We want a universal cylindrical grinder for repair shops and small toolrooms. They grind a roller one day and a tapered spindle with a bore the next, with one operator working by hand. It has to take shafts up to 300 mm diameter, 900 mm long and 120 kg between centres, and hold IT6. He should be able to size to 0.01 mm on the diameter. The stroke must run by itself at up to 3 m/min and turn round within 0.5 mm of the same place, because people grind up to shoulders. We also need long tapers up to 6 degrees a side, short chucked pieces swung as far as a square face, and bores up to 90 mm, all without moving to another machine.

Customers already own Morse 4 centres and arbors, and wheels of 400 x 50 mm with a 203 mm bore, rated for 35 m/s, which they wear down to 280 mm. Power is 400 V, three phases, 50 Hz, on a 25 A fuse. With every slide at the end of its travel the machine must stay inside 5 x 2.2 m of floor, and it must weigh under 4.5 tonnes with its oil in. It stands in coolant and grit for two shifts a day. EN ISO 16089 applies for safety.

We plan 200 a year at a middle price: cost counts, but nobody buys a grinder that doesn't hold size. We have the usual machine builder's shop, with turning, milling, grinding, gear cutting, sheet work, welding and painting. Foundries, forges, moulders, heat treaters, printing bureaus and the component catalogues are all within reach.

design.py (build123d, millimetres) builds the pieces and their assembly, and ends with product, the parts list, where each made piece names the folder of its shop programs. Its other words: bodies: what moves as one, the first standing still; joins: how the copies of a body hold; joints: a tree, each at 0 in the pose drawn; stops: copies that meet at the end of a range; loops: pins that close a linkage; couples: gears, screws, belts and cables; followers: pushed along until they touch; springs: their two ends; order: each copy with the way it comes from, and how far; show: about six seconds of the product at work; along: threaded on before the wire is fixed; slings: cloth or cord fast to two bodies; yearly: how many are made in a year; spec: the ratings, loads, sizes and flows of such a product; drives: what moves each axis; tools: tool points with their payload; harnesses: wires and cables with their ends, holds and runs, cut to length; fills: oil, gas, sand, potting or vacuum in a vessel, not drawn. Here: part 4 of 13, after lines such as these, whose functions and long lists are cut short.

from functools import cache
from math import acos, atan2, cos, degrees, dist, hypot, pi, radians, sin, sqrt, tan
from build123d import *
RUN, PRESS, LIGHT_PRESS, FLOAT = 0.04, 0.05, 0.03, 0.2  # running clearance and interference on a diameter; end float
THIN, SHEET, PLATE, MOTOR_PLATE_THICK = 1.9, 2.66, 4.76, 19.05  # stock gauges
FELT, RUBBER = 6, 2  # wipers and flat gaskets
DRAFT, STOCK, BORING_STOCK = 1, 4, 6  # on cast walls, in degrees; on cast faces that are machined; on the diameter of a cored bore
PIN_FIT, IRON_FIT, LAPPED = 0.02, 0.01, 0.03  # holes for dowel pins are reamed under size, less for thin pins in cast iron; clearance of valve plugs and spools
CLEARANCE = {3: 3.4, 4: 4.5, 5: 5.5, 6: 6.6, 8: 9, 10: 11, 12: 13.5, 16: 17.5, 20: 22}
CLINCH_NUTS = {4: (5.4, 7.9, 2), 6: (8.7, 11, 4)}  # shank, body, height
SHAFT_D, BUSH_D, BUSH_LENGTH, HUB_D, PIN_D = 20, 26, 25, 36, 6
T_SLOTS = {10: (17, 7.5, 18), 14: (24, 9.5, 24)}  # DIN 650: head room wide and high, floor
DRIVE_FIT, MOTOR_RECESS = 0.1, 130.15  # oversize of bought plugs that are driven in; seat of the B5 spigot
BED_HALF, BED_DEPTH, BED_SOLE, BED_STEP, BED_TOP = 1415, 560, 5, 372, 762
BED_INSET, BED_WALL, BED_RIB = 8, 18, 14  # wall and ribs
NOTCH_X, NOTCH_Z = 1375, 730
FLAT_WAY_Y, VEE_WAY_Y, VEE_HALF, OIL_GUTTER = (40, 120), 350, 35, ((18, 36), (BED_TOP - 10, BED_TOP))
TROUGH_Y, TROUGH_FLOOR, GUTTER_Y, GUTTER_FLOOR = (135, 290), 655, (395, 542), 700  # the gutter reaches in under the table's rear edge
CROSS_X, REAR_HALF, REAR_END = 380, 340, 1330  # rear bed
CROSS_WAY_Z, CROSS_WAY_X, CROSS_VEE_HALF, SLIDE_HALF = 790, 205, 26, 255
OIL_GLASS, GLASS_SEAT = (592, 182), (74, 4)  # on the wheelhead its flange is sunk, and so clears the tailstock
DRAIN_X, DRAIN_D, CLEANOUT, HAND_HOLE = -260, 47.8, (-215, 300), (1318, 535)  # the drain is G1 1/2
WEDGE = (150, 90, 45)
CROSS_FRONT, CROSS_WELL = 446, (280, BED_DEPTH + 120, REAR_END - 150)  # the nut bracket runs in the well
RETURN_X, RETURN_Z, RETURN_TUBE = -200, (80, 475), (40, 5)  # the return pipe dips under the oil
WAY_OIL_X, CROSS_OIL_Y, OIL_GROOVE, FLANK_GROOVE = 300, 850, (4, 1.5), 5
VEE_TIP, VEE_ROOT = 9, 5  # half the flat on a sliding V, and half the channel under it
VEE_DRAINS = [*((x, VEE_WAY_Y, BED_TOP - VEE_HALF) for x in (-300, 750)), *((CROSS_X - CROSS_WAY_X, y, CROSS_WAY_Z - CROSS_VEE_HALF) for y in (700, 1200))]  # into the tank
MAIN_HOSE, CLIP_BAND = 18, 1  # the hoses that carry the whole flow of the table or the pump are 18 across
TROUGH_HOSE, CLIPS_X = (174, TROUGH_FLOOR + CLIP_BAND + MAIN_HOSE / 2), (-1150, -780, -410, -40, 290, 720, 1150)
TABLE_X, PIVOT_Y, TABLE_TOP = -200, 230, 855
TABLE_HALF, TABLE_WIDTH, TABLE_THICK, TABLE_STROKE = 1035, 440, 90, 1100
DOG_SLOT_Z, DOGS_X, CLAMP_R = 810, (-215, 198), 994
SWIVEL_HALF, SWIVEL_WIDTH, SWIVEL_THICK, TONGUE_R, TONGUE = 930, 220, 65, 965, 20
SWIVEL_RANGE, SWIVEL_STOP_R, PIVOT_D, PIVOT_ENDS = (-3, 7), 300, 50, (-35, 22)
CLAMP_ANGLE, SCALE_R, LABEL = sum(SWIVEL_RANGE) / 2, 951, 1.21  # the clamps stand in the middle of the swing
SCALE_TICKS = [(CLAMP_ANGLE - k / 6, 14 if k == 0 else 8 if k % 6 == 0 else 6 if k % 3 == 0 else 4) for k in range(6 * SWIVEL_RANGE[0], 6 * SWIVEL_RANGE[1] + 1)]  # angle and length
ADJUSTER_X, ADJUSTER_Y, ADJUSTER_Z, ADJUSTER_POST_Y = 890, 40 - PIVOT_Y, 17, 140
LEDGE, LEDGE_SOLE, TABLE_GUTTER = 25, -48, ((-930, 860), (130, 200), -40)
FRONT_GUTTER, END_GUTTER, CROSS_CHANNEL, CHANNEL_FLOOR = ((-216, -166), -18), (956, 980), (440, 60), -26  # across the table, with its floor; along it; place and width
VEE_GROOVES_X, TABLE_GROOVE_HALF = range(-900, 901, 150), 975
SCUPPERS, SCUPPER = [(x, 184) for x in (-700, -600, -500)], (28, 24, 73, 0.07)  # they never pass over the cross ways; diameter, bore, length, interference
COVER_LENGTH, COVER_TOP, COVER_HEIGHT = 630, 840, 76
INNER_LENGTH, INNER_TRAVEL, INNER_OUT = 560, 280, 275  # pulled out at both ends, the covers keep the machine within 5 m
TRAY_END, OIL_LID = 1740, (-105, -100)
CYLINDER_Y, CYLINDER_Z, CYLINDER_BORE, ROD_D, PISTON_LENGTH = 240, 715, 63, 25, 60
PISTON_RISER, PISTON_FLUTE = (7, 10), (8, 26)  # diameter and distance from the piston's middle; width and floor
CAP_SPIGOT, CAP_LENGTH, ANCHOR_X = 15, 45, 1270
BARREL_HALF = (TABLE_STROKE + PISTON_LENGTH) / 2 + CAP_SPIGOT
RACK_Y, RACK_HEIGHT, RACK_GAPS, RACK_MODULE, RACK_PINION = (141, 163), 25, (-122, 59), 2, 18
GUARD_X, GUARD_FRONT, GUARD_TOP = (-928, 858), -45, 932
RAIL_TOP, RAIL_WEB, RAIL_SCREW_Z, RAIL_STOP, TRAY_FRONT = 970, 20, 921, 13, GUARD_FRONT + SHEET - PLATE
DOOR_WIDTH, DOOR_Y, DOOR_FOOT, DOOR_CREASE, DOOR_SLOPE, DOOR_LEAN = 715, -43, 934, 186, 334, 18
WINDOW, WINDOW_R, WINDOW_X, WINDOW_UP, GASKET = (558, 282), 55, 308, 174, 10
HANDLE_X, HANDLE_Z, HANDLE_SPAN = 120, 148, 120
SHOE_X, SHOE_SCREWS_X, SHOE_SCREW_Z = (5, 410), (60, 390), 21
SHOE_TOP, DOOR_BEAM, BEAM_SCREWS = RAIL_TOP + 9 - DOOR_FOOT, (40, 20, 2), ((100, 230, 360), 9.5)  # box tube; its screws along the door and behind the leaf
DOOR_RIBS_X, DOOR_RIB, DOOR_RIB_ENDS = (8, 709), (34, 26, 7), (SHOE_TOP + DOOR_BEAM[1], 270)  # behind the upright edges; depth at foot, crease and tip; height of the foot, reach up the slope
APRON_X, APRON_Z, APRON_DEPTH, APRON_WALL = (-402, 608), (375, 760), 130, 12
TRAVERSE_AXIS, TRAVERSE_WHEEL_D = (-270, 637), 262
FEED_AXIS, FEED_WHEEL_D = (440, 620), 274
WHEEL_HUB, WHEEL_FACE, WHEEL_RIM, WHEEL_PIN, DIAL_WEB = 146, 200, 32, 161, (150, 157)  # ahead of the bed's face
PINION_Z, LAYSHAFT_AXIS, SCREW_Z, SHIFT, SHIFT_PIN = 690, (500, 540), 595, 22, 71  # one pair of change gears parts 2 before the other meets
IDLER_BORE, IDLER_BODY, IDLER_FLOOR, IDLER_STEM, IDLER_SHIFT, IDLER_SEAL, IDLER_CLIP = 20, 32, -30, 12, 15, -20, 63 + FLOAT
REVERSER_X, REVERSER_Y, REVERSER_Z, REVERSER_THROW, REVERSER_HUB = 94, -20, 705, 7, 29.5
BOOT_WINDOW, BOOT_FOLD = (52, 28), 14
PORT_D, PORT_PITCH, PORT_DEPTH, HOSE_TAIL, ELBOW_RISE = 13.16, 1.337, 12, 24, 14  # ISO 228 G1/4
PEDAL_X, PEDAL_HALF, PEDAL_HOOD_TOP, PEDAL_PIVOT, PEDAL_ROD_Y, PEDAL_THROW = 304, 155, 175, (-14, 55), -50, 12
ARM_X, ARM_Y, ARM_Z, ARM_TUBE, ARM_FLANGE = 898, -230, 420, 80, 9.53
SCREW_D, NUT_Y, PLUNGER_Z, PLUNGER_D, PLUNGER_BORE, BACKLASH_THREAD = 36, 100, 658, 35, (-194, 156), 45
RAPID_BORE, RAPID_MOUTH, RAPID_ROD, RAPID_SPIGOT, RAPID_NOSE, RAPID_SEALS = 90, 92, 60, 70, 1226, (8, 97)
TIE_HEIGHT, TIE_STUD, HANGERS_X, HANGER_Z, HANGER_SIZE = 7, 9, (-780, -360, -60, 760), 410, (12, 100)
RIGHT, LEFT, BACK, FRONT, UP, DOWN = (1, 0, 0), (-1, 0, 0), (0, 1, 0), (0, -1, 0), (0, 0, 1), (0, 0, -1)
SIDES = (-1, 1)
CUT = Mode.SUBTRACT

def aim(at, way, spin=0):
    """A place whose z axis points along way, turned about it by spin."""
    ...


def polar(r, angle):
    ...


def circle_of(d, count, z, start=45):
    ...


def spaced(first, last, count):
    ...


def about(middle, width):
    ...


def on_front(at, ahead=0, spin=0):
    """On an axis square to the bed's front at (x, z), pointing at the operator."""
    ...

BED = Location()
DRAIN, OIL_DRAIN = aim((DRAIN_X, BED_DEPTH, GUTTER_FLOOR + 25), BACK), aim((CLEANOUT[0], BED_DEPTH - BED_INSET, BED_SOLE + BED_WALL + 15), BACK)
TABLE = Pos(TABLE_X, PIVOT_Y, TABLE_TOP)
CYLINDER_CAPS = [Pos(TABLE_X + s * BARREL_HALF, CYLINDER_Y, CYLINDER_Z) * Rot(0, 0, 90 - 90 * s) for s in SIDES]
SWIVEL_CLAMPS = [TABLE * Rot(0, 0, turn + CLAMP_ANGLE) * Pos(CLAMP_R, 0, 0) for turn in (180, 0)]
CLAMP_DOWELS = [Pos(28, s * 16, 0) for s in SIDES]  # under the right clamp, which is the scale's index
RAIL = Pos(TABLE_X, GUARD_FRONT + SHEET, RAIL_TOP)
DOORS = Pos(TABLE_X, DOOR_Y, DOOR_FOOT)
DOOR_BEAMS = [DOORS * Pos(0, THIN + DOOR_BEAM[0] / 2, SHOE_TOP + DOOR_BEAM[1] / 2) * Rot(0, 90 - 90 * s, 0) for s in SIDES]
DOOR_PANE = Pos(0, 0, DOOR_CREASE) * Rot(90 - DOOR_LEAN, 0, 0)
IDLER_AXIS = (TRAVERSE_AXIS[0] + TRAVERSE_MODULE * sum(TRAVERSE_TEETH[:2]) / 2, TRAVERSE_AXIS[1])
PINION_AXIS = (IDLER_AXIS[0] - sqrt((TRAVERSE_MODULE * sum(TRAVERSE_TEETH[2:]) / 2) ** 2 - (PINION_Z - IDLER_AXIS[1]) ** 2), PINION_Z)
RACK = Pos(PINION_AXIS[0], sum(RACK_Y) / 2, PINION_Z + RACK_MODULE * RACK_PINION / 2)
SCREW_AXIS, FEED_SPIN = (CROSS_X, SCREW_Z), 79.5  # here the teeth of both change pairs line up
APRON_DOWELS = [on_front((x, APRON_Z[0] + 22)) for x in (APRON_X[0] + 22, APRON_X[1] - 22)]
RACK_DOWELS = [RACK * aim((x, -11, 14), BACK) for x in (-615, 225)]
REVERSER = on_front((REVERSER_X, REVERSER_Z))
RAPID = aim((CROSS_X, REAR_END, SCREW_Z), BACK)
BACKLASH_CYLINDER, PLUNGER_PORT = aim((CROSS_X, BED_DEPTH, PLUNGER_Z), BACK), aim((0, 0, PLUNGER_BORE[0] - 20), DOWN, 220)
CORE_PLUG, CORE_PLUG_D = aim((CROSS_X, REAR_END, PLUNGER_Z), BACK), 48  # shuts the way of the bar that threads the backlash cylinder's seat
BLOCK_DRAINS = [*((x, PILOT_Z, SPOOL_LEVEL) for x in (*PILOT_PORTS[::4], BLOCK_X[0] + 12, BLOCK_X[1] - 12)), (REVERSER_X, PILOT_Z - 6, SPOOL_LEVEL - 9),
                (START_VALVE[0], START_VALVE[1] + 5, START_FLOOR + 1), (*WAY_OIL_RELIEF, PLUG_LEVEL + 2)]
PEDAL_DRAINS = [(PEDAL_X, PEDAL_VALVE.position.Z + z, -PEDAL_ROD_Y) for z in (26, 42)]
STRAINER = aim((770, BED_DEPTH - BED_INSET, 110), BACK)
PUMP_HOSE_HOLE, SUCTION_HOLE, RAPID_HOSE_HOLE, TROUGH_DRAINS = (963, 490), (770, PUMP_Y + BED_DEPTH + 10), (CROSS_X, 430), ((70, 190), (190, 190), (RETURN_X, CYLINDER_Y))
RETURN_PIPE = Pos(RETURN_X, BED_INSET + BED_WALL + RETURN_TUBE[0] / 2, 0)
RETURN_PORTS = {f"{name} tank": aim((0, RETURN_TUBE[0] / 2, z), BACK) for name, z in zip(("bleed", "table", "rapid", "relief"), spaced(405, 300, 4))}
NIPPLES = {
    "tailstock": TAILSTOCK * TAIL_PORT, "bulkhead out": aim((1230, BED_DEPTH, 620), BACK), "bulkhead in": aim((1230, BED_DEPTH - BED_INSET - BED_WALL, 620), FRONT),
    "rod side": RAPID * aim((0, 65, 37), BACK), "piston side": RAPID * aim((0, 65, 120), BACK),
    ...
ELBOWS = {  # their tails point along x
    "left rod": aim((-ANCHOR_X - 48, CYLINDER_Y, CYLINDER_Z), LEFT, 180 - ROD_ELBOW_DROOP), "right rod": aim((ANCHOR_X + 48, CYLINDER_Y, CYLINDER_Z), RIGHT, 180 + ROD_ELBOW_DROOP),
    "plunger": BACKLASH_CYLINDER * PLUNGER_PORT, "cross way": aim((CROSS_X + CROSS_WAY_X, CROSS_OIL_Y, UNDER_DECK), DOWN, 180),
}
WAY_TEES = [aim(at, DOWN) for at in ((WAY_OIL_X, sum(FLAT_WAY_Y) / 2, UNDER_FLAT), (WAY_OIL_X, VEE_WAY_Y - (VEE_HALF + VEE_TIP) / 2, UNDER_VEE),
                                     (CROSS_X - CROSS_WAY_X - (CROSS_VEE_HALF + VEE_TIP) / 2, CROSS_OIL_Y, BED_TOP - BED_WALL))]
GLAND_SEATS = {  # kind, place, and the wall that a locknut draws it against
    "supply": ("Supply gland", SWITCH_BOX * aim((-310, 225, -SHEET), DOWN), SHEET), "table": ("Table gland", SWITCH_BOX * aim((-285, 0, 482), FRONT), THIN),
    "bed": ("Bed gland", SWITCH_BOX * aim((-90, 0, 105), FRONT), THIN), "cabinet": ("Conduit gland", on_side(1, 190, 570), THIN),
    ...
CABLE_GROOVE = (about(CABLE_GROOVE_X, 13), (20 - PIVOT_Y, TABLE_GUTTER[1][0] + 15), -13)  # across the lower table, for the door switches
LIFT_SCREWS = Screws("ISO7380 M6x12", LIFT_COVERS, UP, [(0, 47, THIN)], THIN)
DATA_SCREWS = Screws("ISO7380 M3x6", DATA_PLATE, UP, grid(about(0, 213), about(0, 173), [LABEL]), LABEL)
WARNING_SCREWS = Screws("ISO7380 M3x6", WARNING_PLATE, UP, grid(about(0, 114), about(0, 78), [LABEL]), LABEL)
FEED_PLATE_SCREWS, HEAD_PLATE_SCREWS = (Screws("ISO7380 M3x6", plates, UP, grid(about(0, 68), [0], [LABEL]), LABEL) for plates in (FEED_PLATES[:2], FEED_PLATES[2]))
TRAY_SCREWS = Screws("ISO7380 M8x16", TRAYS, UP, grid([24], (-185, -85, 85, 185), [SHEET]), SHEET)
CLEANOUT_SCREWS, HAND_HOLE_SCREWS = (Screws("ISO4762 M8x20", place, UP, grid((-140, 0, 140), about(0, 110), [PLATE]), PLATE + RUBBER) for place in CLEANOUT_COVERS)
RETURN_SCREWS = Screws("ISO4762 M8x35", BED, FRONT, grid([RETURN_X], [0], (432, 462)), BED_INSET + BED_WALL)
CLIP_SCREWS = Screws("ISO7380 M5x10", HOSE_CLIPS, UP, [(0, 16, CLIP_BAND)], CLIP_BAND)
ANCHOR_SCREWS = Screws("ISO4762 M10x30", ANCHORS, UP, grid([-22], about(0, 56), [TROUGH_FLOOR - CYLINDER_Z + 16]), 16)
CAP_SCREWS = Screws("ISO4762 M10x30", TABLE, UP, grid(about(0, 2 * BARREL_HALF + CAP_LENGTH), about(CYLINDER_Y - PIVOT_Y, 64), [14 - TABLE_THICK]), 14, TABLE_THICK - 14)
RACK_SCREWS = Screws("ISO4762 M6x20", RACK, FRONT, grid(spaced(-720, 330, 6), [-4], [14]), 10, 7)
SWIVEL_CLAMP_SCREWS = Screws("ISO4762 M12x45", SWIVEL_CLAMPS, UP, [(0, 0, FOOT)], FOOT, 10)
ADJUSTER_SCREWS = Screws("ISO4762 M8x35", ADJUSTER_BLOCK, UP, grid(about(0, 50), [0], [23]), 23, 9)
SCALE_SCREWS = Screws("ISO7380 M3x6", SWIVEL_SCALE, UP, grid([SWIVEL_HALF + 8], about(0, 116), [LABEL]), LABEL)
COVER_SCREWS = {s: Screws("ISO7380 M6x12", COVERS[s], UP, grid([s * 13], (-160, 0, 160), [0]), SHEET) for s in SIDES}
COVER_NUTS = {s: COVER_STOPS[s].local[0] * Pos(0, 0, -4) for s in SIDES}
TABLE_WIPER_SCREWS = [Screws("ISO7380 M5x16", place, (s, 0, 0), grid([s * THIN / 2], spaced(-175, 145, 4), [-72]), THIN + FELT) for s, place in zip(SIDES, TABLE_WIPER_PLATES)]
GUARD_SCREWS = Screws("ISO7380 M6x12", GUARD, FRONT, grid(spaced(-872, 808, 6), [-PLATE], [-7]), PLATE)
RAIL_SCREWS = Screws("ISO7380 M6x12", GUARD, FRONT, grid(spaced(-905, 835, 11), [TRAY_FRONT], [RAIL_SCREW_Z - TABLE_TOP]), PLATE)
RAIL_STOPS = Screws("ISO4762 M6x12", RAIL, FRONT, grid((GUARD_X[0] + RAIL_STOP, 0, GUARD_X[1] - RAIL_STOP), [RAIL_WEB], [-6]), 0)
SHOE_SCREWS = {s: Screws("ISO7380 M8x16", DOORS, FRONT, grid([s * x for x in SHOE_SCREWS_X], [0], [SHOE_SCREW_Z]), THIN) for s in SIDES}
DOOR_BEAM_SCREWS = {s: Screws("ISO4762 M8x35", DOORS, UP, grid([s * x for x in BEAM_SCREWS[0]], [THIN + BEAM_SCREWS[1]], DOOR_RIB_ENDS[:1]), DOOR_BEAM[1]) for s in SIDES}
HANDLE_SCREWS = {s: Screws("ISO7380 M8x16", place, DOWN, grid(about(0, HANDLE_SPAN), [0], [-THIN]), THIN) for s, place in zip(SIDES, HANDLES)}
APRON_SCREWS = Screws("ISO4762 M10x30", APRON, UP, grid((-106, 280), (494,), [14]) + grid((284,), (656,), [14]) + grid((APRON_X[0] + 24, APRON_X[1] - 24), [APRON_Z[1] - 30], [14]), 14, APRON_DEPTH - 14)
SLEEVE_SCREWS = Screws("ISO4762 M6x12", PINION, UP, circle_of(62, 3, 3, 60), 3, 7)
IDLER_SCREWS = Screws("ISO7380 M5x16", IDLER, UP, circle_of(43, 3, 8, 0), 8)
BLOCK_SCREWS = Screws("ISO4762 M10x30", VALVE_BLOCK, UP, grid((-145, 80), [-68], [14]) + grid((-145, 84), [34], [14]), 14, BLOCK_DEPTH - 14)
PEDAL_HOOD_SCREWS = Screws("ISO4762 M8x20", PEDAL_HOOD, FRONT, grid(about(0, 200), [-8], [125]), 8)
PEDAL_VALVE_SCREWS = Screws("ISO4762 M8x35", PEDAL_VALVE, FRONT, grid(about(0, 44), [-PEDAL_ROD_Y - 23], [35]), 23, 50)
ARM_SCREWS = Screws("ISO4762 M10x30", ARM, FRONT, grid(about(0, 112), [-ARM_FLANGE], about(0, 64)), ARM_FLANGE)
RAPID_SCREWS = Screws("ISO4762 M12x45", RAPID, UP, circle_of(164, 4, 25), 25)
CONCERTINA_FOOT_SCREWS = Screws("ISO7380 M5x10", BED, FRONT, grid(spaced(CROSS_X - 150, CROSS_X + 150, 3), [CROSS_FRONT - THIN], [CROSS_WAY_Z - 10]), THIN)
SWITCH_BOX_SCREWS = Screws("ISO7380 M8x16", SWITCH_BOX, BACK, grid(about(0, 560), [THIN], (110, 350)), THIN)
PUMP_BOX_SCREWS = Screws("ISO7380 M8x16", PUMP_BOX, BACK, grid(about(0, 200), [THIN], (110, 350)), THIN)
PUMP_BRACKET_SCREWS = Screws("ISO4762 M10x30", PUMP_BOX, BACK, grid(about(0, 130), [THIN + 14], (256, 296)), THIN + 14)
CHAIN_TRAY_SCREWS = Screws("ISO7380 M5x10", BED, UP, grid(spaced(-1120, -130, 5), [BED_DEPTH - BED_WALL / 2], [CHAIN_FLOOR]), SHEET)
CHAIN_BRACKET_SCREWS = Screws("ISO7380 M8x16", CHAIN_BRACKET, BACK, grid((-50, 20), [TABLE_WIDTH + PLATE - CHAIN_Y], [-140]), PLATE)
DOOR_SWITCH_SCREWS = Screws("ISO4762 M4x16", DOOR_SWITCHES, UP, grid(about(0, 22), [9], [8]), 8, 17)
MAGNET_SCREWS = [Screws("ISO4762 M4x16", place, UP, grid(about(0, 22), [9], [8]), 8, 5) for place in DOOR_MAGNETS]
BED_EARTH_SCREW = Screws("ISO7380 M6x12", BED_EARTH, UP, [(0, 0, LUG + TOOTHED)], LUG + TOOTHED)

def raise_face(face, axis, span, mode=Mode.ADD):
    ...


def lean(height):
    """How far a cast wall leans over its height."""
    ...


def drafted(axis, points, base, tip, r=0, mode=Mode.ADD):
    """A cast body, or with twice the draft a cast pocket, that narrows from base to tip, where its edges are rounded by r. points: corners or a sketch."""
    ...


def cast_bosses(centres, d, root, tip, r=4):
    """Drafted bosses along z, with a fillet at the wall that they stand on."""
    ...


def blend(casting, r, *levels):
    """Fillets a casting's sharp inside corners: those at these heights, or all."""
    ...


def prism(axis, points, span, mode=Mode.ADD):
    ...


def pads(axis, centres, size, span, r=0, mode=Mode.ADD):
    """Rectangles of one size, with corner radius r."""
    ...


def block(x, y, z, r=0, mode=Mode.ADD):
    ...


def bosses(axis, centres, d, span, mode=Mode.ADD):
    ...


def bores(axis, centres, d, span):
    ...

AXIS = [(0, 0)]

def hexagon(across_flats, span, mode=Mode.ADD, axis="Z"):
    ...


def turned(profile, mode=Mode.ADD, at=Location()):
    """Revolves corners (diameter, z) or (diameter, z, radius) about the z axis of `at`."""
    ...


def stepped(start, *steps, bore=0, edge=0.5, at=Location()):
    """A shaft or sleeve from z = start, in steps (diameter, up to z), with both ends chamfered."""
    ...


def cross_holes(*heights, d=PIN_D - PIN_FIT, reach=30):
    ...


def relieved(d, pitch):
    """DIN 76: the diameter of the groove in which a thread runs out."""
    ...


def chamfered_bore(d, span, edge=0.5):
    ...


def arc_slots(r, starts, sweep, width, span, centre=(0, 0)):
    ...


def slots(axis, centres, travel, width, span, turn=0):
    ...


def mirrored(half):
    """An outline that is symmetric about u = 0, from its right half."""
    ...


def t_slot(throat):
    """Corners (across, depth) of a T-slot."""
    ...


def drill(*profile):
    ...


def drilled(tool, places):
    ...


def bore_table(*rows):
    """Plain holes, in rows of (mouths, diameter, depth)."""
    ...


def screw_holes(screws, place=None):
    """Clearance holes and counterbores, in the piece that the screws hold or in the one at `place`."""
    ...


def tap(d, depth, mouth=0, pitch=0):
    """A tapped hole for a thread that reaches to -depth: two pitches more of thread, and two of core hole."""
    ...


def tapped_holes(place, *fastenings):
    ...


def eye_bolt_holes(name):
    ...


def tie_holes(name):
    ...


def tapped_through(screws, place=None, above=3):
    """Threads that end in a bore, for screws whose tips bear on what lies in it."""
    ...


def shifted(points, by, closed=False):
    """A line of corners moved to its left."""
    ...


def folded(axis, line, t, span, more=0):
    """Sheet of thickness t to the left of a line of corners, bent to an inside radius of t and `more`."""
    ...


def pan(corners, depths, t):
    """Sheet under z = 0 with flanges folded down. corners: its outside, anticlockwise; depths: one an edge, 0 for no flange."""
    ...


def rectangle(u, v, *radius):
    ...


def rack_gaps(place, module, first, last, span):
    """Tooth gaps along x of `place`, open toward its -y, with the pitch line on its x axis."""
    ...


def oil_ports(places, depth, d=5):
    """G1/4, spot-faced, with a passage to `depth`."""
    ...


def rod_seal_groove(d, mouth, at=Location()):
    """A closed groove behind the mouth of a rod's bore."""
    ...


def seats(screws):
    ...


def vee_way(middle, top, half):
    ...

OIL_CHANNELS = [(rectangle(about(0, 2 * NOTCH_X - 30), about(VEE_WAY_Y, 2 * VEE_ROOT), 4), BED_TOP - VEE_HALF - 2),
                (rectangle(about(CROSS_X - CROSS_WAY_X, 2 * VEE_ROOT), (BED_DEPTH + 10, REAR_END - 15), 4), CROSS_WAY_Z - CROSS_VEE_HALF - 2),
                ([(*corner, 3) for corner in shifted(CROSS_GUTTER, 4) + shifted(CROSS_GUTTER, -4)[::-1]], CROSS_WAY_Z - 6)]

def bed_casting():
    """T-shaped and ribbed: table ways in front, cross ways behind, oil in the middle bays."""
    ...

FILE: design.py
def make_bed():
    inner, above = BED_INSET + BED_WALL, CROSS_WAY_Z + 10
    deck = about(CROSS_X, 2 * SLIDE_HALF)
    front = lambda centres: [on_front(at) for at in centres]
    rear = lambda centres, y=BED_DEPTH: [aim((x, y, z), BACK) for x, z in centres]
    with BuildPart() as bed:
        add(bed_casting())
        with BuildPart(mode=CUT):  # the ways, with the oil gutter ahead of the flat one, and ledges for the end trays
            prism("Z", [(-BED_HALF, 0), (BED_HALF, 0), (BED_HALF, REAR_END), (deck[1], REAR_END), (deck[1], CROSS_FRONT), (deck[0], CROSS_FRONT), (deck[0], REAR_END),
                        (-BED_HALF, REAR_END)], (BED_TOP, above))
            block(deck, (CROSS_FRONT, REAR_END), (CROSS_WAY_Z, above))
            prism("X", vee_way(VEE_WAY_Y, BED_TOP, VEE_HALF), (-BED_HALF, BED_HALF))
            prism("Y", vee_way(CROSS_X - CROSS_WAY_X, CROSS_WAY_Z, CROSS_VEE_HALF), (CROSS_FRONT, REAR_END))
            block((-NOTCH_X, NOTCH_X), *OIL_GUTTER)
            for plan, level in OIL_CHANNELS:
                prism("Z", plan, (level, above))
            for s in SIDES:
                block((s * NOTCH_X, s * BED_HALF), (0, BED_DEPTH), (NOTCH_Z, BED_TOP))
        bore_table(
            # Seats of the feed and traverse drives
            (front([PINION_AXIS]), 45, TROUGH_Y[0]), (front([IDLER_AXIS]), IDLER_BODY, inner), (front([SCREW_AXIS, LAYSHAFT_AXIS]), BUSH_D, inner), (APRON_DOWELS, 8 - PIN_FIT, 16),
            (rear([SCREW_AXIS]), 55, inner), ([RAPID], RAPID_SPIGOT, inner), ([BACKLASH_CYLINDER], BACKLASH_THREAD, inner + 8), ([CORE_PLUG], CORE_PLUG_D, inner),
            # Oil glass, cable ways from the switch cabinet to console and pump, coolant drain
            (front([OIL_GLASS, (ARM_X + 12, ARM_Z)]), 36, inner), ([DRAIN], DRAIN_D, BED_WALL + 6), (rear([(x, HANGER_Z) for x in HANGERS_X]), 8, inner),
            (rear([tuple(GLAND_SEATS[name][1].position)[::2] for name in ("bed", "pump cabinet")]), 50, inner),
            # Strainer (G1), hose ways, drains, and oil wells in the ways (G1/4)
            ([STRAINER], 33.25, BED_WALL), (rear([PUMP_HOSE_HOLE]) + rear([RAPID_HOSE_HOLE], REAR_END), 60, inner), (front(BLOCK_DRAINS + PEDAL_DRAINS), 6, inner),
            ([NIPPLES["bulkhead out"], OIL_DRAIN], PORT_D, inner), ([*WAY_TEES, ELBOWS["cross way"]], PORT_D, 52), (map(Pos, VEE_DRAINS), 8, 24))
        drilled(tap(10, 16), [REVERSER])
        screw_holes(RETURN_SCREWS)
        tie_holes("Bed")
        tapped_holes(BED, LIFT_SCREWS, DATA_SCREWS, WARNING_SCREWS, TRAY_SCREWS, CLEANOUT_SCREWS, HAND_HOLE_SCREWS, CLIP_SCREWS, ANCHOR_SCREWS, APRON_SCREWS, SLEEVE_SCREWS, IDLER_SCREWS, BLOCK_SCREWS,
                     PEDAL_HOOD_SCREWS, PEDAL_VALVE_SCREWS, ARM_SCREWS, RAPID_SCREWS, CONCERTINA_FOOT_SCREWS, SWITCH_BOX_SCREWS, PUMP_BOX_SCREWS, PUMP_BRACKET_SCREWS, CHAIN_TRAY_SCREWS, BED_EARTH_SCREW)
    return bed.part


def make_levelling_wedge():
    with BuildPart() as wedge:
        pads("Z", AXIS, WEDGE[:2], (0, WEDGE[2]), 6)
        hexagon(19, (0, 14), axis=aim((WEDGE[0] / 2, 0, 22), RIGHT))
    return wedge.part


def make_core_plug():
    with BuildPart() as plug:
        turned([(0, -13), (CORE_PLUG_D + DRIVE_FIT, -13, 2), (CORE_PLUG_D + DRIVE_FIT, -2), (CORE_PLUG_D - 3, -2), (CORE_PLUG_D - 3, -11.5), (0, -11.5)])
    return plug.part


def make_lift_cover():
    with BuildPart() as cover:
        bosses("Z", AXIS, 110, (0, THIN))
        screw_holes(LIFT_SCREWS)
    return cover.part


def screwed_plate(size, screws, r=3):
    with BuildPart() as plate:
        pads("Z", AXIS, size, (0, screws.grip), r)
        screw_holes(screws)
    return plate.part


def make_data_plate():
    return screwed_plate((225, 185), DATA_SCREWS)


def make_warning_plate():
    return screwed_plate((126, 90), WARNING_SCREWS)


def make_feed_plate():
    return screwed_plate((80, 32), FEED_PLATE_SCREWS)


def cleanout_shape(t):
    with BuildPart() as plate:
        pads("Z", AXIS, (310, 136), (0, t), 12)
        bores("Z", seats(CLEANOUT_SCREWS), CLEARANCE[8], (0, t))
    return plate.part


def make_cleanout_cover():
    return cleanout_shape(PLATE)


def make_cleanout_gasket():
    return cleanout_shape(RUBBER)


def make_hose_clip():
    axis = [(0, TROUGH_HOSE[1] - TROUGH_FLOOR)]
    with BuildPart() as clip:
        bosses("X", axis, MAIN_HOSE + 2 * CLIP_BAND, (-6, 6))
        block((-6, 6), (0, 22), (0, CLIP_BAND))
        bores("X", axis, MAIN_HOSE, (-6, 6))
        screw_holes(CLIP_SCREWS)
    return clip.part


def make_drain_spout():
    with BuildPart() as spout:
        stepped(-17, (DRAIN_D, -5), (relieved(DRAIN_D, 2.309), 0), (50, 90), bore=38, edge=1.5)  # passes 33 l/min from a full gutter
    return spout.part


def make_return_pipe():
    """Box tube that leads the four return lines under the oil's surface, two bays from the strainer; its open top lets the air out."""
    size, wall = RETURN_TUBE
    with BuildPart() as pipe:
        pads("Z", AXIS, (size, size), RETURN_Z, wall + 2)
        pads("Z", AXIS, (size - 2 * wall, size - 2 * wall), RETURN_Z, 2, CUT)
        bore_table((RETURN_PORTS.values(), PORT_D, wall))
        tapped_through(RETURN_SCREWS, RETURN_PIPE)
    return pipe.part


def make_oil_glass():
    with BuildPart() as glass:
        turned([(0, -10), (36 + DRIVE_FIT, -10), (36 + DRIVE_FIT, 0), (72, 0), (72, 7, 2), (46, 7), (42, 4), (42, 1), (0, 1)])
        heads = circle_of(57, 3, 0, 90)  # the bezel's screws
        bores("Z", heads, 9, (3.5, 7))
        bosses("Z", heads, 7, (3.5, 6.5))
        for head in heads:
            hexagon(3, (4.5, 6.5), CUT, Pos(head))
    return glass.part


def make_end_tray():
    """Catches the oil that the table carries past the bed's end, and leads it back into the trough."""
    half = TABLE_WIDTH / 2 - 2
    with BuildPart() as tray:
        with BuildPart(mode=Mode.PRIVATE) as upturned:
            pan(rectangle((1, TRAY_END - NOTCH_X), (-half, half)), (30, 30, 30, 0), SHEET)
        mirror(upturned.part, Plane.XY)
        screw_holes(TRAY_SCREWS)
    return tray.part


# ---------------------------------------------------------------- Table


def way_section(half_width, way, flat, vee, vee_half):
    """Corners of an underside with a flat and a V way, from left to right; `way` is the level of the bed's ways."""
    under = way + 3
    ways = [[(flat[0], under), (flat[0], way), (flat[1], way), (flat[1], under)], [(vee + u, v) for u, v in mirrored([(-vee_half - 3, under), (-VEE_TIP, way - vee_half + VEE_TIP)])]]
    return [(half_width[0], under), *sum(sorted(ways), []), (half_width[1], under)]


def vee_grooves(vee, way, vee_half):
    """Corners of the oil grooves that climb each flank of a V way; they stop short of its edges."""
    deep, tip, foot, reach = 1.4 * OIL_GROOVE[1], way - vee_half, VEE_TIP + 4, vee_half - 5
    return [[(vee + s * u, tip + v) for u, v in ((foot, foot - 1), (foot, foot + deep), (reach, reach + deep), (reach, foot - 1))] for s in SIDES]


def flank_grooves(vee, way, vee_half):
    """Corners of the oil grooves along the middle of each flank, and the height of the drilling that joins them."""
    middle = (vee_half + VEE_TIP) / 2
    level, half = way - vee_half + middle, FLANK_GROOVE / 2
    return [rectangle([vee + s * (middle + u) for u in (-half, half + 1)], (level - half - 1, level + half)) for s in SIDES], level


def zigzag(first, last, count, middle, width):
    """Corners of an oil groove along a flat way."""
    line = [(u, middle + (-1) ** k * width / 2) for k, u in enumerate(spaced(first, last, count))]
    sides = [shifted(line, s * OIL_GROOVE[0] / 2) for s in SIDES]
    return [(*p, 1.6) for p in sides[0] + sides[1][::-1]]


TABLE_WAYS = (BED_TOP - TABLE_TOP, [y - PIVOT_Y for y in FLAT_WAY_Y], VEE_WAY_Y - PIVOT_Y, VEE_HALF)
TABLE_SOLE = way_section((-PIVOT_Y, TABLE_WIDTH - PIVOT_Y), *TABLE_WAYS)
TABLE_ZIGZAG = zigzag(-TABLE_GROOVE_HALF, TABLE_GROOVE_HALF, 27, sum(TABLE_WAYS[1]) / 2, 50)
TABLE_VEE_GROOVES, (TABLE_FLANK_GROOVES, TABLE_FLANK_LINK) = (grooves(TABLE_WAYS[2], TABLE_WAYS[0], VEE_HALF) for grooves in (vee_grooves, flank_grooves))
DRIP_GROOVE = rectangle(about(TABLE_WIDTH - PIVOT_Y - 5, 4), about(-TABLE_THICK, 6))
DOG_SLOT = [(depth - PIVOT_Y, DOG_SLOT_Z - TABLE_TOP + u) for u, depth in t_slot(10)]
CLAMP_NOTCHES = [(about(s * 983, 14), (-PIVOT_Y - 10, 8 - PIVOT_Y), (-20, 0)) for s in SIDES]  # in the front rim, abreast of the clamps

# Milled channels, with their floors, ring the swivel table: the front gutter, which steps back round the adjuster, falls into one at each end and two under the
# swivel table, and these into the cast gutter at the rear. Together they pass 40 l/min
TABLE_CHANNELS = [
    ([(*corner, 10) for corner in ((-END_GUTTER[1], FRONT_GUTTER[0][0]), (ADJUSTER_X - 48, FRONT_GUTTER[0][0]), (ADJUSTER_X - 48, ADJUSTER_Y + 20), (END_GUTTER[1], ADJUSTER_Y + 20),
                                   (END_GUTTER[1], ADJUSTER_Y + 50), (ADJUSTER_X - 88, ADJUSTER_Y + 50), (ADJUSTER_X - 88, FRONT_GUTTER[0][1]), (-END_GUTTER[1], FRONT_GUTTER[0][1]))], FRONT_GUTTER[1]),
    *(([(s * x, y, 10) for x, y in ((END_GUTTER[0], front), (END_GUTTER[1], front), (END_GUTTER[1], 190), (reach, 190), (reach, 164), (END_GUTTER[0], 164))], CHANNEL_FLOOR)
      for s, front, reach in zip(SIDES, (FRONT_GUTTER[0][0], ADJUSTER_Y + 20), (abs(x) - 30 for x in TABLE_GUTTER[0]))),
    *((rectangle(about(s * CROSS_CHANNEL[0], CROSS_CHANNEL[1]), (FRONT_GUTTER[0][0], TABLE_GUTTER[1][0] + 20), 10), CHANNEL_FLOOR) for s in SIDES),
]
RACK_AT = (TABLE.inverse() * RACK).position
RACK_RIB = [(RACK_AT.Y + u, RACK_AT.Z + v) for u, v in ((-11, 60), (-11, RACK_HEIGHT - 2), (6, RACK_HEIGHT - 2), (6, 6), (24, 6), (24, 60))]
RACK_RIB_X = [RACK_AT.X + k * pi * RACK_MODULE for k in RACK_GAPS]


def table_pockets():
    """Bays underneath and the coolant gutter, as cast."""
    for x, roof in ((180, -22), (CROSS_CHANNEL[0], CHANNEL_FLOOR - 16), (800, -22)):
        for s in SIDES:
            drafted("Z", rectangle(about(s * x, 240), (-42, 74), 20), -TABLE_THICK - 2 * STOCK, roof, 8, CUT)
    drafted("Z", rectangle(*TABLE_GUTTER[:2], 15), 2 * STOCK, TABLE_GUTTER[2], 6, CUT)


def make_lower_table():
    front, rear, way = -PIVOT_Y, TABLE_WIDTH - PIVOT_Y, TABLE_WAYS[0]
    overall = about(0, 2 * (TABLE_HALF + LEDGE))
    with BuildPart() as table:
        prism("X", [(front, 0), *TABLE_SOLE, (rear, 0)], (-TABLE_HALF, TABLE_HALF))
        block(overall, (front + 8, rear - 8), (LEDGE_SOLE, COVER_TOP - SHEET - TABLE_TOP))  # ledges for the way covers
        prism("X", RACK_RIB, RACK_RIB_X)
        table_pockets()
        bores("Z", SCUPPERS, SCUPPER[0], (-TABLE_THICK, 0))
        prism("X", DRIP_GROOVE, overall, CUT)
        prism("X", DOG_SLOT, overall, CUT)
        for notch in CLAMP_NOTCHES:
            block(*notch, 5, CUT)
        for plan, floor in TABLE_CHANNELS:
            prism("Z", plan, (floor, 0), CUT)
        bore_table(([TABLE.inverse() * SWIVEL_CLAMPS[1] * place for place in CLAMP_DOWELS], 8 - PIN_FIT, 16))
        bores("Z", AXIS, PIVOT_D, (PIVOT_ENDS[0], 0))
        bores("Z", [(SWIVEL_STOP_R, 0)], 12 - PIN_FIT, (-15, 0))
        bores("Z", [(ADJUSTER_X, ADJUSTER_POST_Y)], 16, (-22, 0))
        bores("Y", [(-865, -77), (747, -77)], 10, (front, front + 60))  # for lifting pins
        drilled(drill((PIN_D - IRON_FIT, 17), (PIN_D - IRON_FIT, 36)), [TABLE.inverse() * place for place in RACK_DOWELS])
        eye_bolt_holes("Lower table")
        screw_holes(CAP_SCREWS)
        tapped_holes(TABLE, RACK_SCREWS, SWIVEL_CLAMP_SCREWS, ADJUSTER_SCREWS, GUARD_SCREWS, *COVER_SCREWS.values(), *TABLE_WIPER_SCREWS, CHAIN_BRACKET_SCREWS)
        block(*CABLE_GROOVE[:2], (CABLE_GROOVE[2], 0), 6, CUT)
        with BuildPart(mode=CUT):  # oil grooves
            for along, climbing in zip(TABLE_FLANK_GROOVES, TABLE_VEE_GROOVES):
                prism("X", along, about(0, 2 * TABLE_GROOVE_HALF))
                for x in VEE_GROOVES_X:
                    prism("X", climbing, about(x, OIL_GROOVE[0]))
            prism("Z", TABLE_ZIGZAG, (way, way + OIL_GROOVE[1]))
        bores("Y", [(x, TABLE_FLANK_LINK) for x in (-525, 525)], 4, about(TABLE_WAYS[2], VEE_HALF + VEE_TIP))
    return table.part


def make_scupper():
    """Leads the coolant from the table's gutter down into the bed's, below the lip that guards the V way; each passes 11 l/min."""
    d, bore, length, press = SCUPPER
    with BuildPart() as pipe:
        stepped(-length, (d - 0.5, -30), (d + press, 0), bore=bore)
    return pipe.part


def wiper(axis, section, top, t, lift, screws):
    """Follows the ways, `lift` above them."""
    with BuildPart() as strip:
        prism(axis, [(section[0][0], top, 3), *((u, v + lift) for u, v in section), (section[-1][0], top, 3)], about(0, t))
        bores(axis, [(y if axis == "X" else x, z) for x, y, z in seats(screws)], max(t, CLEARANCE[screws.d]), about(0, t))
    return strip.part


def make_table_wiper():
    return wiper("X", way_section((-200, 170), *TABLE_WAYS), -62, FELT, 0, TABLE_WIPER_SCREWS[0])


def make_table_wiper_plate():
    return wiper("X", way_section((-200, 170), *TABLE_WAYS), -62, THIN, 2, TABLE_WIPER_SCREWS[0])


def make_rack():
    first, last = RACK_GAPS
    with BuildPart() as rack:
        block([k * pi * RACK_MODULE for k in (first - 0.5, last + 0.5)], (-11, 6), (-RACK_MODULE, RACK_HEIGHT - RACK_MODULE))
        rack_gaps(Location(Plane.XZ), RACK_MODULE, first, last, (-12, 12))
        screw_holes(RACK_SCREWS)
        drilled(drill((PIN_D, 0), (PIN_D, 18)), [RACK.inverse() * place for place in RACK_DOWELS])
    return rack.part


def make_cylinder_barrel():
    with BuildPart() as barrel:
        stepped(-BARREL_HALF, (76, BARREL_HALF))
        chamfered_bore(CYLINDER_BORE, (-BARREL_HALF, BARREL_HALF), 1.5)
    return barrel.part


def make_cylinder_cap():
    axis = aim((0, 0, 0), RIGHT)
    with BuildPart() as cap:
        block((0, CAP_LENGTH), about(0, 88), (-44, TABLE_TOP - TABLE_THICK - CYLINDER_Z))
        stepped(-CAP_SPIGOT, (CYLINDER_BORE - RUN, -10), (58.2, -6), (CYLINDER_BORE - RUN, 1), at=axis)
        turned([(0, -CAP_SPIGOT), (36, -CAP_SPIGOT), (36, 5), (ROD_D, 5), (ROD_D, CAP_LENGTH), (0, CAP_LENGTH)], CUT, axis)
        rod_seal_groove(ROD_D, CAP_LENGTH, axis)
        tapped_holes(CYLINDER_CAPS[1], CAP_SCREWS)
    return cap.part


def make_table_piston():
    """Each rod's bore opens through a riser and a flute at the crown of the barrel, so that air leaves with the first oil of a stroke.
    The rods are locked in it, marked on top at their far ends, and clamped in their anchors with the marks up."""
    half, d = PISTON_LENGTH / 2, CYLINDER_BORE - RUN
    with BuildPart() as piston:
        stepped(-half, (d, -2), (58.2, 2), (d, half))
        drilled(tap(20, 18, pitch=1.5), [aim((0, 0, s * half), (0, 0, s)) for s in SIDES])
        bores("Y", [(0, s * PISTON_RISER[1]) for s in SIDES], PISTON_RISER[0], (0, d))
        slots("Y", [(0, s * half) for s in SIDES], 2 * (half - PISTON_RISER[1]), PISTON_FLUTE[0], (PISTON_FLUTE[1], d), 90)
    return piston.part


def make_piston_rod():
    """Hollow: the oil enters at the anchored end and leaves through the piston."""
    shoulder = ANCHOR_X - PISTON_LENGTH / 2
    with BuildPart() as rod:
        stepped(-16, (20, -3), (relieved(20, 1.5), 0), (ROD_D - RUN, shoulder), (20, shoulder + 48), bore=10, edge=1)
        oil_ports([Pos(0, 0, shoulder + 48)], 20)
    return rod.part


def make_rod_anchor():
    sole = TROUGH_FLOOR - CYLINDER_Z
    with BuildPart() as anchor:
        prism("Y", [(-40, sole), (25, sole), (25, 22), (0, 22), (0, sole + 16), (-40, sole + 16)], about(0, 80))
        bores("X", AXIS, 20.5, (0, 25))
        screw_holes(ANCHOR_SCREWS)
    return anchor.part


def make_pivot_pin():
    with BuildPart() as pin:
        stepped(PIVOT_ENDS[0], (PIVOT_D + PRESS, 0), (PIVOT_D - RUN, PIVOT_ENDS[1]), edge=1.5)
    return pin.part


SWIVEL_SLOT = [(u, SWIVEL_THICK - depth) for u, depth in t_slot(14)]
ADJUSTER_CHANNEL = rectangle(about(ADJUSTER_X + 3, 50), (0, ADJUSTER_Z + 9))


def swivel_pockets():
    for x in (-690, -445, -165, 165, 445, 690):
        drafted("Z", rectangle(about(x, 210), about(0, 160), 20), -2 * STOCK, 24, 8, CUT)


def make_swivel_table():
    half = SWIVEL_WIDTH / 2
    with BuildPart() as table:
        bosses("Z", AXIS, 2 * TONGUE_R, (0, TONGUE))
        block((-TONGUE_R, TONGUE_R), (-half, half), (0, TONGUE), mode=Mode.INTERSECT)
        prism("X", [(-half, 0), (half, 0), (half, SWIVEL_THICK - 8), (half - 8, SWIVEL_THICK), (-half, SWIVEL_THICK)], (-SWIVEL_HALF, SWIVEL_HALF))
        swivel_pockets()
        prism("X", SWIVEL_SLOT, (-SWIVEL_HALF, SWIVEL_HALF), CUT)
        bores("Z", AXIS, PIVOT_D, (0, 24))
        arc_slots(SWIVEL_STOP_R, [-SWIVEL_RANGE[1]], SWIVEL_RANGE[1] - SWIVEL_RANGE[0], 12.1, (0, 14))
        prism("Y", ADJUSTER_CHANNEL, (-half, half), CUT)
        slots("Z", [(ADJUSTER_X + 3, 0)], 10, 20, (0, 36))
        tapped_holes(TABLE, SCALE_SCREWS)
    return table.part


def make_swivel_clamp():
    """A strap that stands on its heel, so that the screw's pull goes to the toe. The toe's point is the index of the taper scale."""
    tip, instep = SCALE_R + 0.5 - CLAMP_R, TONGUE_R + 4 - CLAMP_R
    with BuildPart() as clamp:
        prism("Y", [(tip, TONGUE), (instep, TONGUE), (instep, 2), (20, 2), (20, 0), (36, 0), (36, 35), (tip, 35)], about(0, 50))
        prism("Z", [(tip, 0), (tip + 10, -25), (36, -25), (36, 25), (tip + 10, 25)], (0, 35), Mode.INTERSECT)
        bores("Z", [tuple(place.position) for place in CLAMP_DOWELS], 8 + PIN_FIT, (0, 35))
        screw_holes(SWIVEL_CLAMP_SCREWS)
    return clamp.part


def make_swivel_scale():
    """A tick for each 10 minutes of the whole swing; the longest stands at the clamp's point when the table is parallel."""
    with BuildPart() as scale_plate:
        block((SWIVEL_HALF + 2, TONGUE_R), about(0, 180), (0, LABEL))
        bosses("Z", AXIS, 2 * SCALE_R, (0, LABEL), Mode.INTERSECT)
        with BuildSketch() as ticks:
            for angle, length in SCALE_TICKS:
                with Locations(Rot(0, 0, angle) * Pos(SCALE_R, 0, 0)):
                    Rectangle(2 * length, 0.2)
        raise_face(ticks.sketch, "Z", (LABEL - 0.3, LABEL), CUT)
        screw_holes(SCALE_SCREWS)
    return scale_plate.part


def make_adjuster_block():
    """Straddles the neck of the taper adjusting screw."""
    with BuildPart() as saddle:
        block(about(0, 72), about(0, 24), (0, 32))
        slots("Y", [(0, 0)], 2 * ADJUSTER_Z, 12, (-12, 12), 90)
        screw_holes(ADJUSTER_SCREWS)
    return saddle.part


ADJUSTER_THREAD = (100, ADJUSTER_POST_Y - ADJUSTER_Y - 12)


def make_adjuster_screw():
    with BuildPart() as screw:
        stepped(-48, (32, -26), (22, -12.05), (12 - RUN, 12.05), (22, 18), (16, ADJUSTER_THREAD[1]), (10 - RUN, ADJUSTER_THREAD[1] + 22), edge=1)
        cross_holes(-37, d=8)
    return screw.part


def make_adjuster_post():
    """Carries the far end of the taper adjusting screw."""
    with BuildPart() as post:
        stepped(-20, (16 + PRESS, 0), (20, ADJUSTER_Z + 8))
        bores("Y", [(0, ADJUSTER_Z)], 10, (-10, 10))
    return post.part


def make_adjuster_nut():
    with BuildPart() as nut:
        block(about(0, 28), about(0, 30), (0, ADJUSTER_Z + 8.5), 3)
        bosses("Z", AXIS, 20 - RUN, (0, 35))
        bores("Y", [(0, ADJUSTER_Z)], 16, (-15, 15))
    return nut.part


def way_cover(side):
    half = TABLE_WIDTH / 2
    with BuildPart() as cover:
        folded("X", [(half - 20, -COVER_HEIGHT), (half, -COVER_HEIGHT), (half, 0), (-half, 0), (-half, -COVER_HEIGHT), (20 - half, -COVER_HEIGHT)], SHEET, (0, side * COVER_LENGTH))
        screw_holes(COVER_SCREWS[side])
        bores(COVER_NUTS[side], AXIS, CLINCH_NUTS[6][0], (-SHEET, 0))
        if side < 0:
            bores("Z", [OIL_LID], 50, (-SHEET, 0))
        else:
            tie_holes("Right way cover")
    return cover.part


def make_left_way_cover():
    return way_cover(-1)


def make_right_way_cover():
    return way_cover(1)


def make_oil_lid():
    with BuildPart() as lid:
        turned([(0, 8), (46, 8), (46, -SHEET), (50.8, -SHEET), (50.8, 0), (74, 0), (74, 12, 5), (0, 12)])
    return lid.part


def make_right_inner_cover():
    half, height = TABLE_WIDTH / 2 - 2 * SHEET, COVER_HEIGHT - 2 * SHEET - 0.3
    with BuildPart() as cover:
        pan(rectangle((-INNER_LENGTH, 0), (-half, half)), (height, height - 2, height, 0), THIN)
        slots("Y", [(-200 - INNER_TRAVEL / 2, SHEET + 0.3 - 40)], INNER_TRAVEL - 2, 8, (half - THIN, half))
    return cover.part


def make_left_inner_cover():
    with BuildPart() as cover:
        mirror(make_right_inner_cover(), Plane.YZ)
    return cover.part


def make_left_dog():
    with BuildPart() as dog:
        prism("Z", [(-22, 17, 3), (36, 17, 3), (36, -42, 4), (22, -42, 4), (16, -26, 7), (-22, -26, 3)], (0, 26))
        for s in SIDES:
            block((s * 7.6, s * 22), about(0, 10 - 2 * RUN), (-9, 0))  # tenons in the T-slot, astride the nut
        bores("Z", AXIS, CLEARANCE[8], (0, 26))
        bores("X", [(-16, 18)], 8, (-22, 36))
    return dog.part


def make_right_dog():
    with BuildPart() as dog:
        mirror(make_left_dog(), Plane.YZ)
    return dog.part


def make_dog_screw():
    """Sets the reversing point finely."""
    with BuildPart() as screw:
        stepped(-68, (8, 0), (24, 8), edge=0.8)
    return screw.part


def make_clamp_lever():
    with BuildPart() as lever:
        stepped(-42, (8, 0), (20, 24), edge=1)
        turned([(0, 0), (9, 0), (13, 80, 5), (0, 80)], at=Pos(0, 0, 15) * Rot(0, 78, 0))
    return lever.part


def t_nut(throat, thread, head, head_height, height):
    """DIN 508, drawn up against the lips of a slot that runs along x under z = 0."""
    lip = T_SLOTS[throat][1] - T_SLOTS[throat][2]
    with BuildPart() as nut:
        block(about(0, head), about(0, head), (lip - head_height, lip))
        block(about(0, head), about(0, throat - 0.4), (lip, lip - head_height + height))
        bores("Z", AXIS, thread, (-30, 0))
    return nut.part


# ---------------------------------------------------------------- Splash guard


def make_splash_tray():
    """Carries the doors' rail, and leads what runs off the doors into the table's front gutter; its lap on the table is bedded on sealant."""
    knee, elbow, mitre = (-PLATE, 12), (TRAY_FRONT, 38), 28
    slope = Location(Plane((0, *knee), RIGHT, (0, knee[1] - elbow[1], elbow[0] - knee[0])))
    with BuildPart() as tray:
        folded("X", [(TRAY_FRONT, GUARD_TOP - TABLE_TOP), elbow, knee, (-PLATE, -16)], PLATE, GUARD_X)
        for s, end in zip(SIDES, GUARD_X):
            prism(slope, [(end, dist(knee, elbow) - 5), (end - s * mitre, 4), (end - s * mitre, -30), (end, -30)], (-10, 30), CUT)
        screw_holes(GUARD_SCREWS)
        screw_holes(RAIL_SCREWS)
    return tray.part


RAIL_HEAD = [(RAIL_WEB, -36), (RAIL_WEB, 0), (34, 0), (34, -12), (28, -12), (28, -36)]


def make_door_rail():
    with BuildPart() as rail:
        prism("X", [(0, -58), (0, -40), (RAIL_WEB, -40), *RAIL_HEAD[1:-1], (28, -58)], GUARD_X)
        tapped_holes(RAIL, RAIL_SCREWS, RAIL_STOPS, DOOR_SWITCH_SCREWS)
        tie_holes("Door rail")
    return rail.part


def door(side):
    slope = polar(DOOR_SLOPE, 90 - DOOR_LEAN)
    with BuildPart() as leaf:
        folded("X", [(slope[0], DOOR_CREASE + slope[1]), (0, DOOR_CREASE), (0, 0)], THIN, (side, side * (1 + DOOR_WIDTH)))
        pads(DOOR_PANE, [(side * WINDOW_X, WINDOW_UP)], WINDOW, (-5, 5), WINDOW_R, CUT)
        screw_holes(SHOE_SCREWS[side])
        screw_holes(HANDLE_SCREWS[side], DOORS)
    return leaf.part


def make_left_door():
    return door(-1)


def make_right_door():
    return door(1)


def make_door_rib():
    """Welded on edge behind the leaf, across its crease, and onto the beam."""
    foot, (y, z) = DOOR_RIB_ENDS[0], polar(DOOR_RIB_ENDS[1], 90 - DOOR_LEAN)
    near, heel, knee, tip = (shifted([(y, DOOR_CREASE + z), (0, DOOR_CREASE), (0, foot)], THIN + depth) for depth in (0, *DOOR_RIB))
    with BuildPart() as rib:
        prism("X", [near[0], (*near[1], 2 * THIN), near[2], heel[2], (*knee[1], 40), (*tip[0], 4)], about(0, SHEET))
    return rib.part


def make_door_beam():
    """Welded along the leaf's foot and screwed down on the shoe, to which it brings the load of both ribs: 150 N at the door's top twist it with 25 N/mm2."""
    wide, high, wall = DOOR_BEAM
    with BuildPart() as beam:
        pads("X", AXIS, (wide, high), (1, 1 + DOOR_WIDTH), wall + 1)
        pads("X", AXIS, (wide - 2 * wall, high - 2 * wall), (1, 1 + DOOR_WIDTH), 1, CUT)
        screw_holes(DOOR_BEAM_SCREWS[1], DOOR_BEAMS[1])
    return beam.part


def door_shoe(side):
    """Hooks over the rail's head."""
    y, z = tuple((DOORS.inverse() * RAIL).position)[1:]
    with BuildPart() as shoe:
        prism("X", [(THIN, 3), (y + 24, 3), (y + 24, z - 20), (y + 40, z - 20), (y + 40, SHOE_TOP), (THIN, SHOE_TOP)], [side * x for x in SHOE_X])
        prism("X", [(y + u, z + min(v, 0)) for u, v in shifted(RAIL_HEAD, 0.15)], [side * x for x in SHOE_X], CUT)
        tapped_holes(DOORS, SHOE_SCREWS[side], DOOR_BEAM_SCREWS[side], MAGNET_SCREWS[side > 0])
    return shoe.part


def make_left_door_shoe():
    return door_shoe(-1)


def make_right_door_shoe():
    return door_shoe(1)


def window_shape(grow, span, mode=Mode.ADD):
    pads("Z", AXIS, [size + 2 * grow for size in WINDOW], span, WINDOW_R + grow, mode)


def make_window_gasket():
    """H-section glazing rubber."""
    with BuildPart() as gasket:
        for s in SIDES:
            window_shape(GASKET, (s * THIN / 2, s * 7))
        window_shape(0, (-THIN / 2, THIN / 2))
        window_shape(-GASKET, (-7, 7), CUT)
        fillet([edge for group in (0, -1) for edge in gasket.edges().group_by(Axis.Z)[group]], 3)
        window_shape(-5, (-3, 3), CUT)
    return gasket.part


def make_window():
    with BuildPart() as pane:
        window_shape(-5, (-3, 3))
    return pane.part


def make_door_handle():
    half = HANDLE_SPAN / 2
    with BuildPart() as handle:
        prism("Y", [*mirrored([(half + 11, 42, 20), (half + 11, 0), (half - 11, 0), (half - 11, 27, 10)])], about(0, 28))
        fillet([edge for edge in handle.edges() if abs(edge.center().Y) > 13 and edge.center().Z > 1], 5)
        bores("Z", [(-half, 0), (half, 0)], 8, (0, 16))
    return handle.part


# ---------------------------------------------------------------- Apron and hand feeds
# These pieces lie with z = 0 on the bed's front face and z toward the operator.


APRON_BOSSES = ((TRAVERSE_AXIS, 50, 80), (FEED_AXIS, 50, 95), (LAYSHAFT_AXIS, 50, APRON_DEPTH - APRON_WALL - BUSH_LENGTH), (IDLER_AXIS, 34, 100))


def apron_casting(stock):
    """An open box, moulded from its rim. Rim, roof and the ends of the bosses take the stock."""
    inside, slope = APRON_DEPTH - APRON_WALL, lean(APRON_DEPTH)
    room = lambda span: (span[0] + APRON_WALL - 3, span[1] - APRON_WALL + 3)
    with BuildPart() as casting:
        drafted("Z", rectangle((APRON_X[0] - slope, APRON_X[1] + slope), (APRON_Z[0] - slope, APRON_Z[1] + slope + 1.5), 11), -STOCK, APRON_DEPTH, 5)
        drafted("Z", rectangle(room(APRON_X), room(APRON_Z), 10), -STOCK, inside, 5, CUT)
        for s, place in zip(SIDES, APRON_DOWELS):
            x, z = place.position.X, place.position.Z
            drafted("Z", rectangle((x - s * 14, x + s * 21), (z - 21, z + 14), 5), inside + 1, -STOCK)
        for s, (x, z, _) in zip(SIDES, seats(APRON_SCREWS)[3:]):
            drafted("Z", rectangle((x - s * 16, x + s * 23), (z - 16, z + 29), 5), inside + 1, -STOCK)
        blend(casting, 2.5)
        cast_bosses(seats(APRON_SCREWS)[:3], 32, inside, -STOCK)
        for centre, d, end in APRON_BOSSES:
            cast_bosses([centre], d, inside, end - stock)
        cast_bosses([TRAVERSE_AXIS, FEED_AXIS], 50, APRON_DEPTH, WHEEL_HUB - FLOAT + stock)
    return casting.part


APRON_NOTCHES = [(about(REVERSER_X, BOOT_WINDOW[0] + 12), (APRON_Z[1] - 20, APRON_Z[1] + 10), -2 * REVERSER_Y), (about(PEDAL_X, 20), (APRON_Z[0] - 10, APRON_Z[0] + 20), 10 - PEDAL_ROD_Y)]
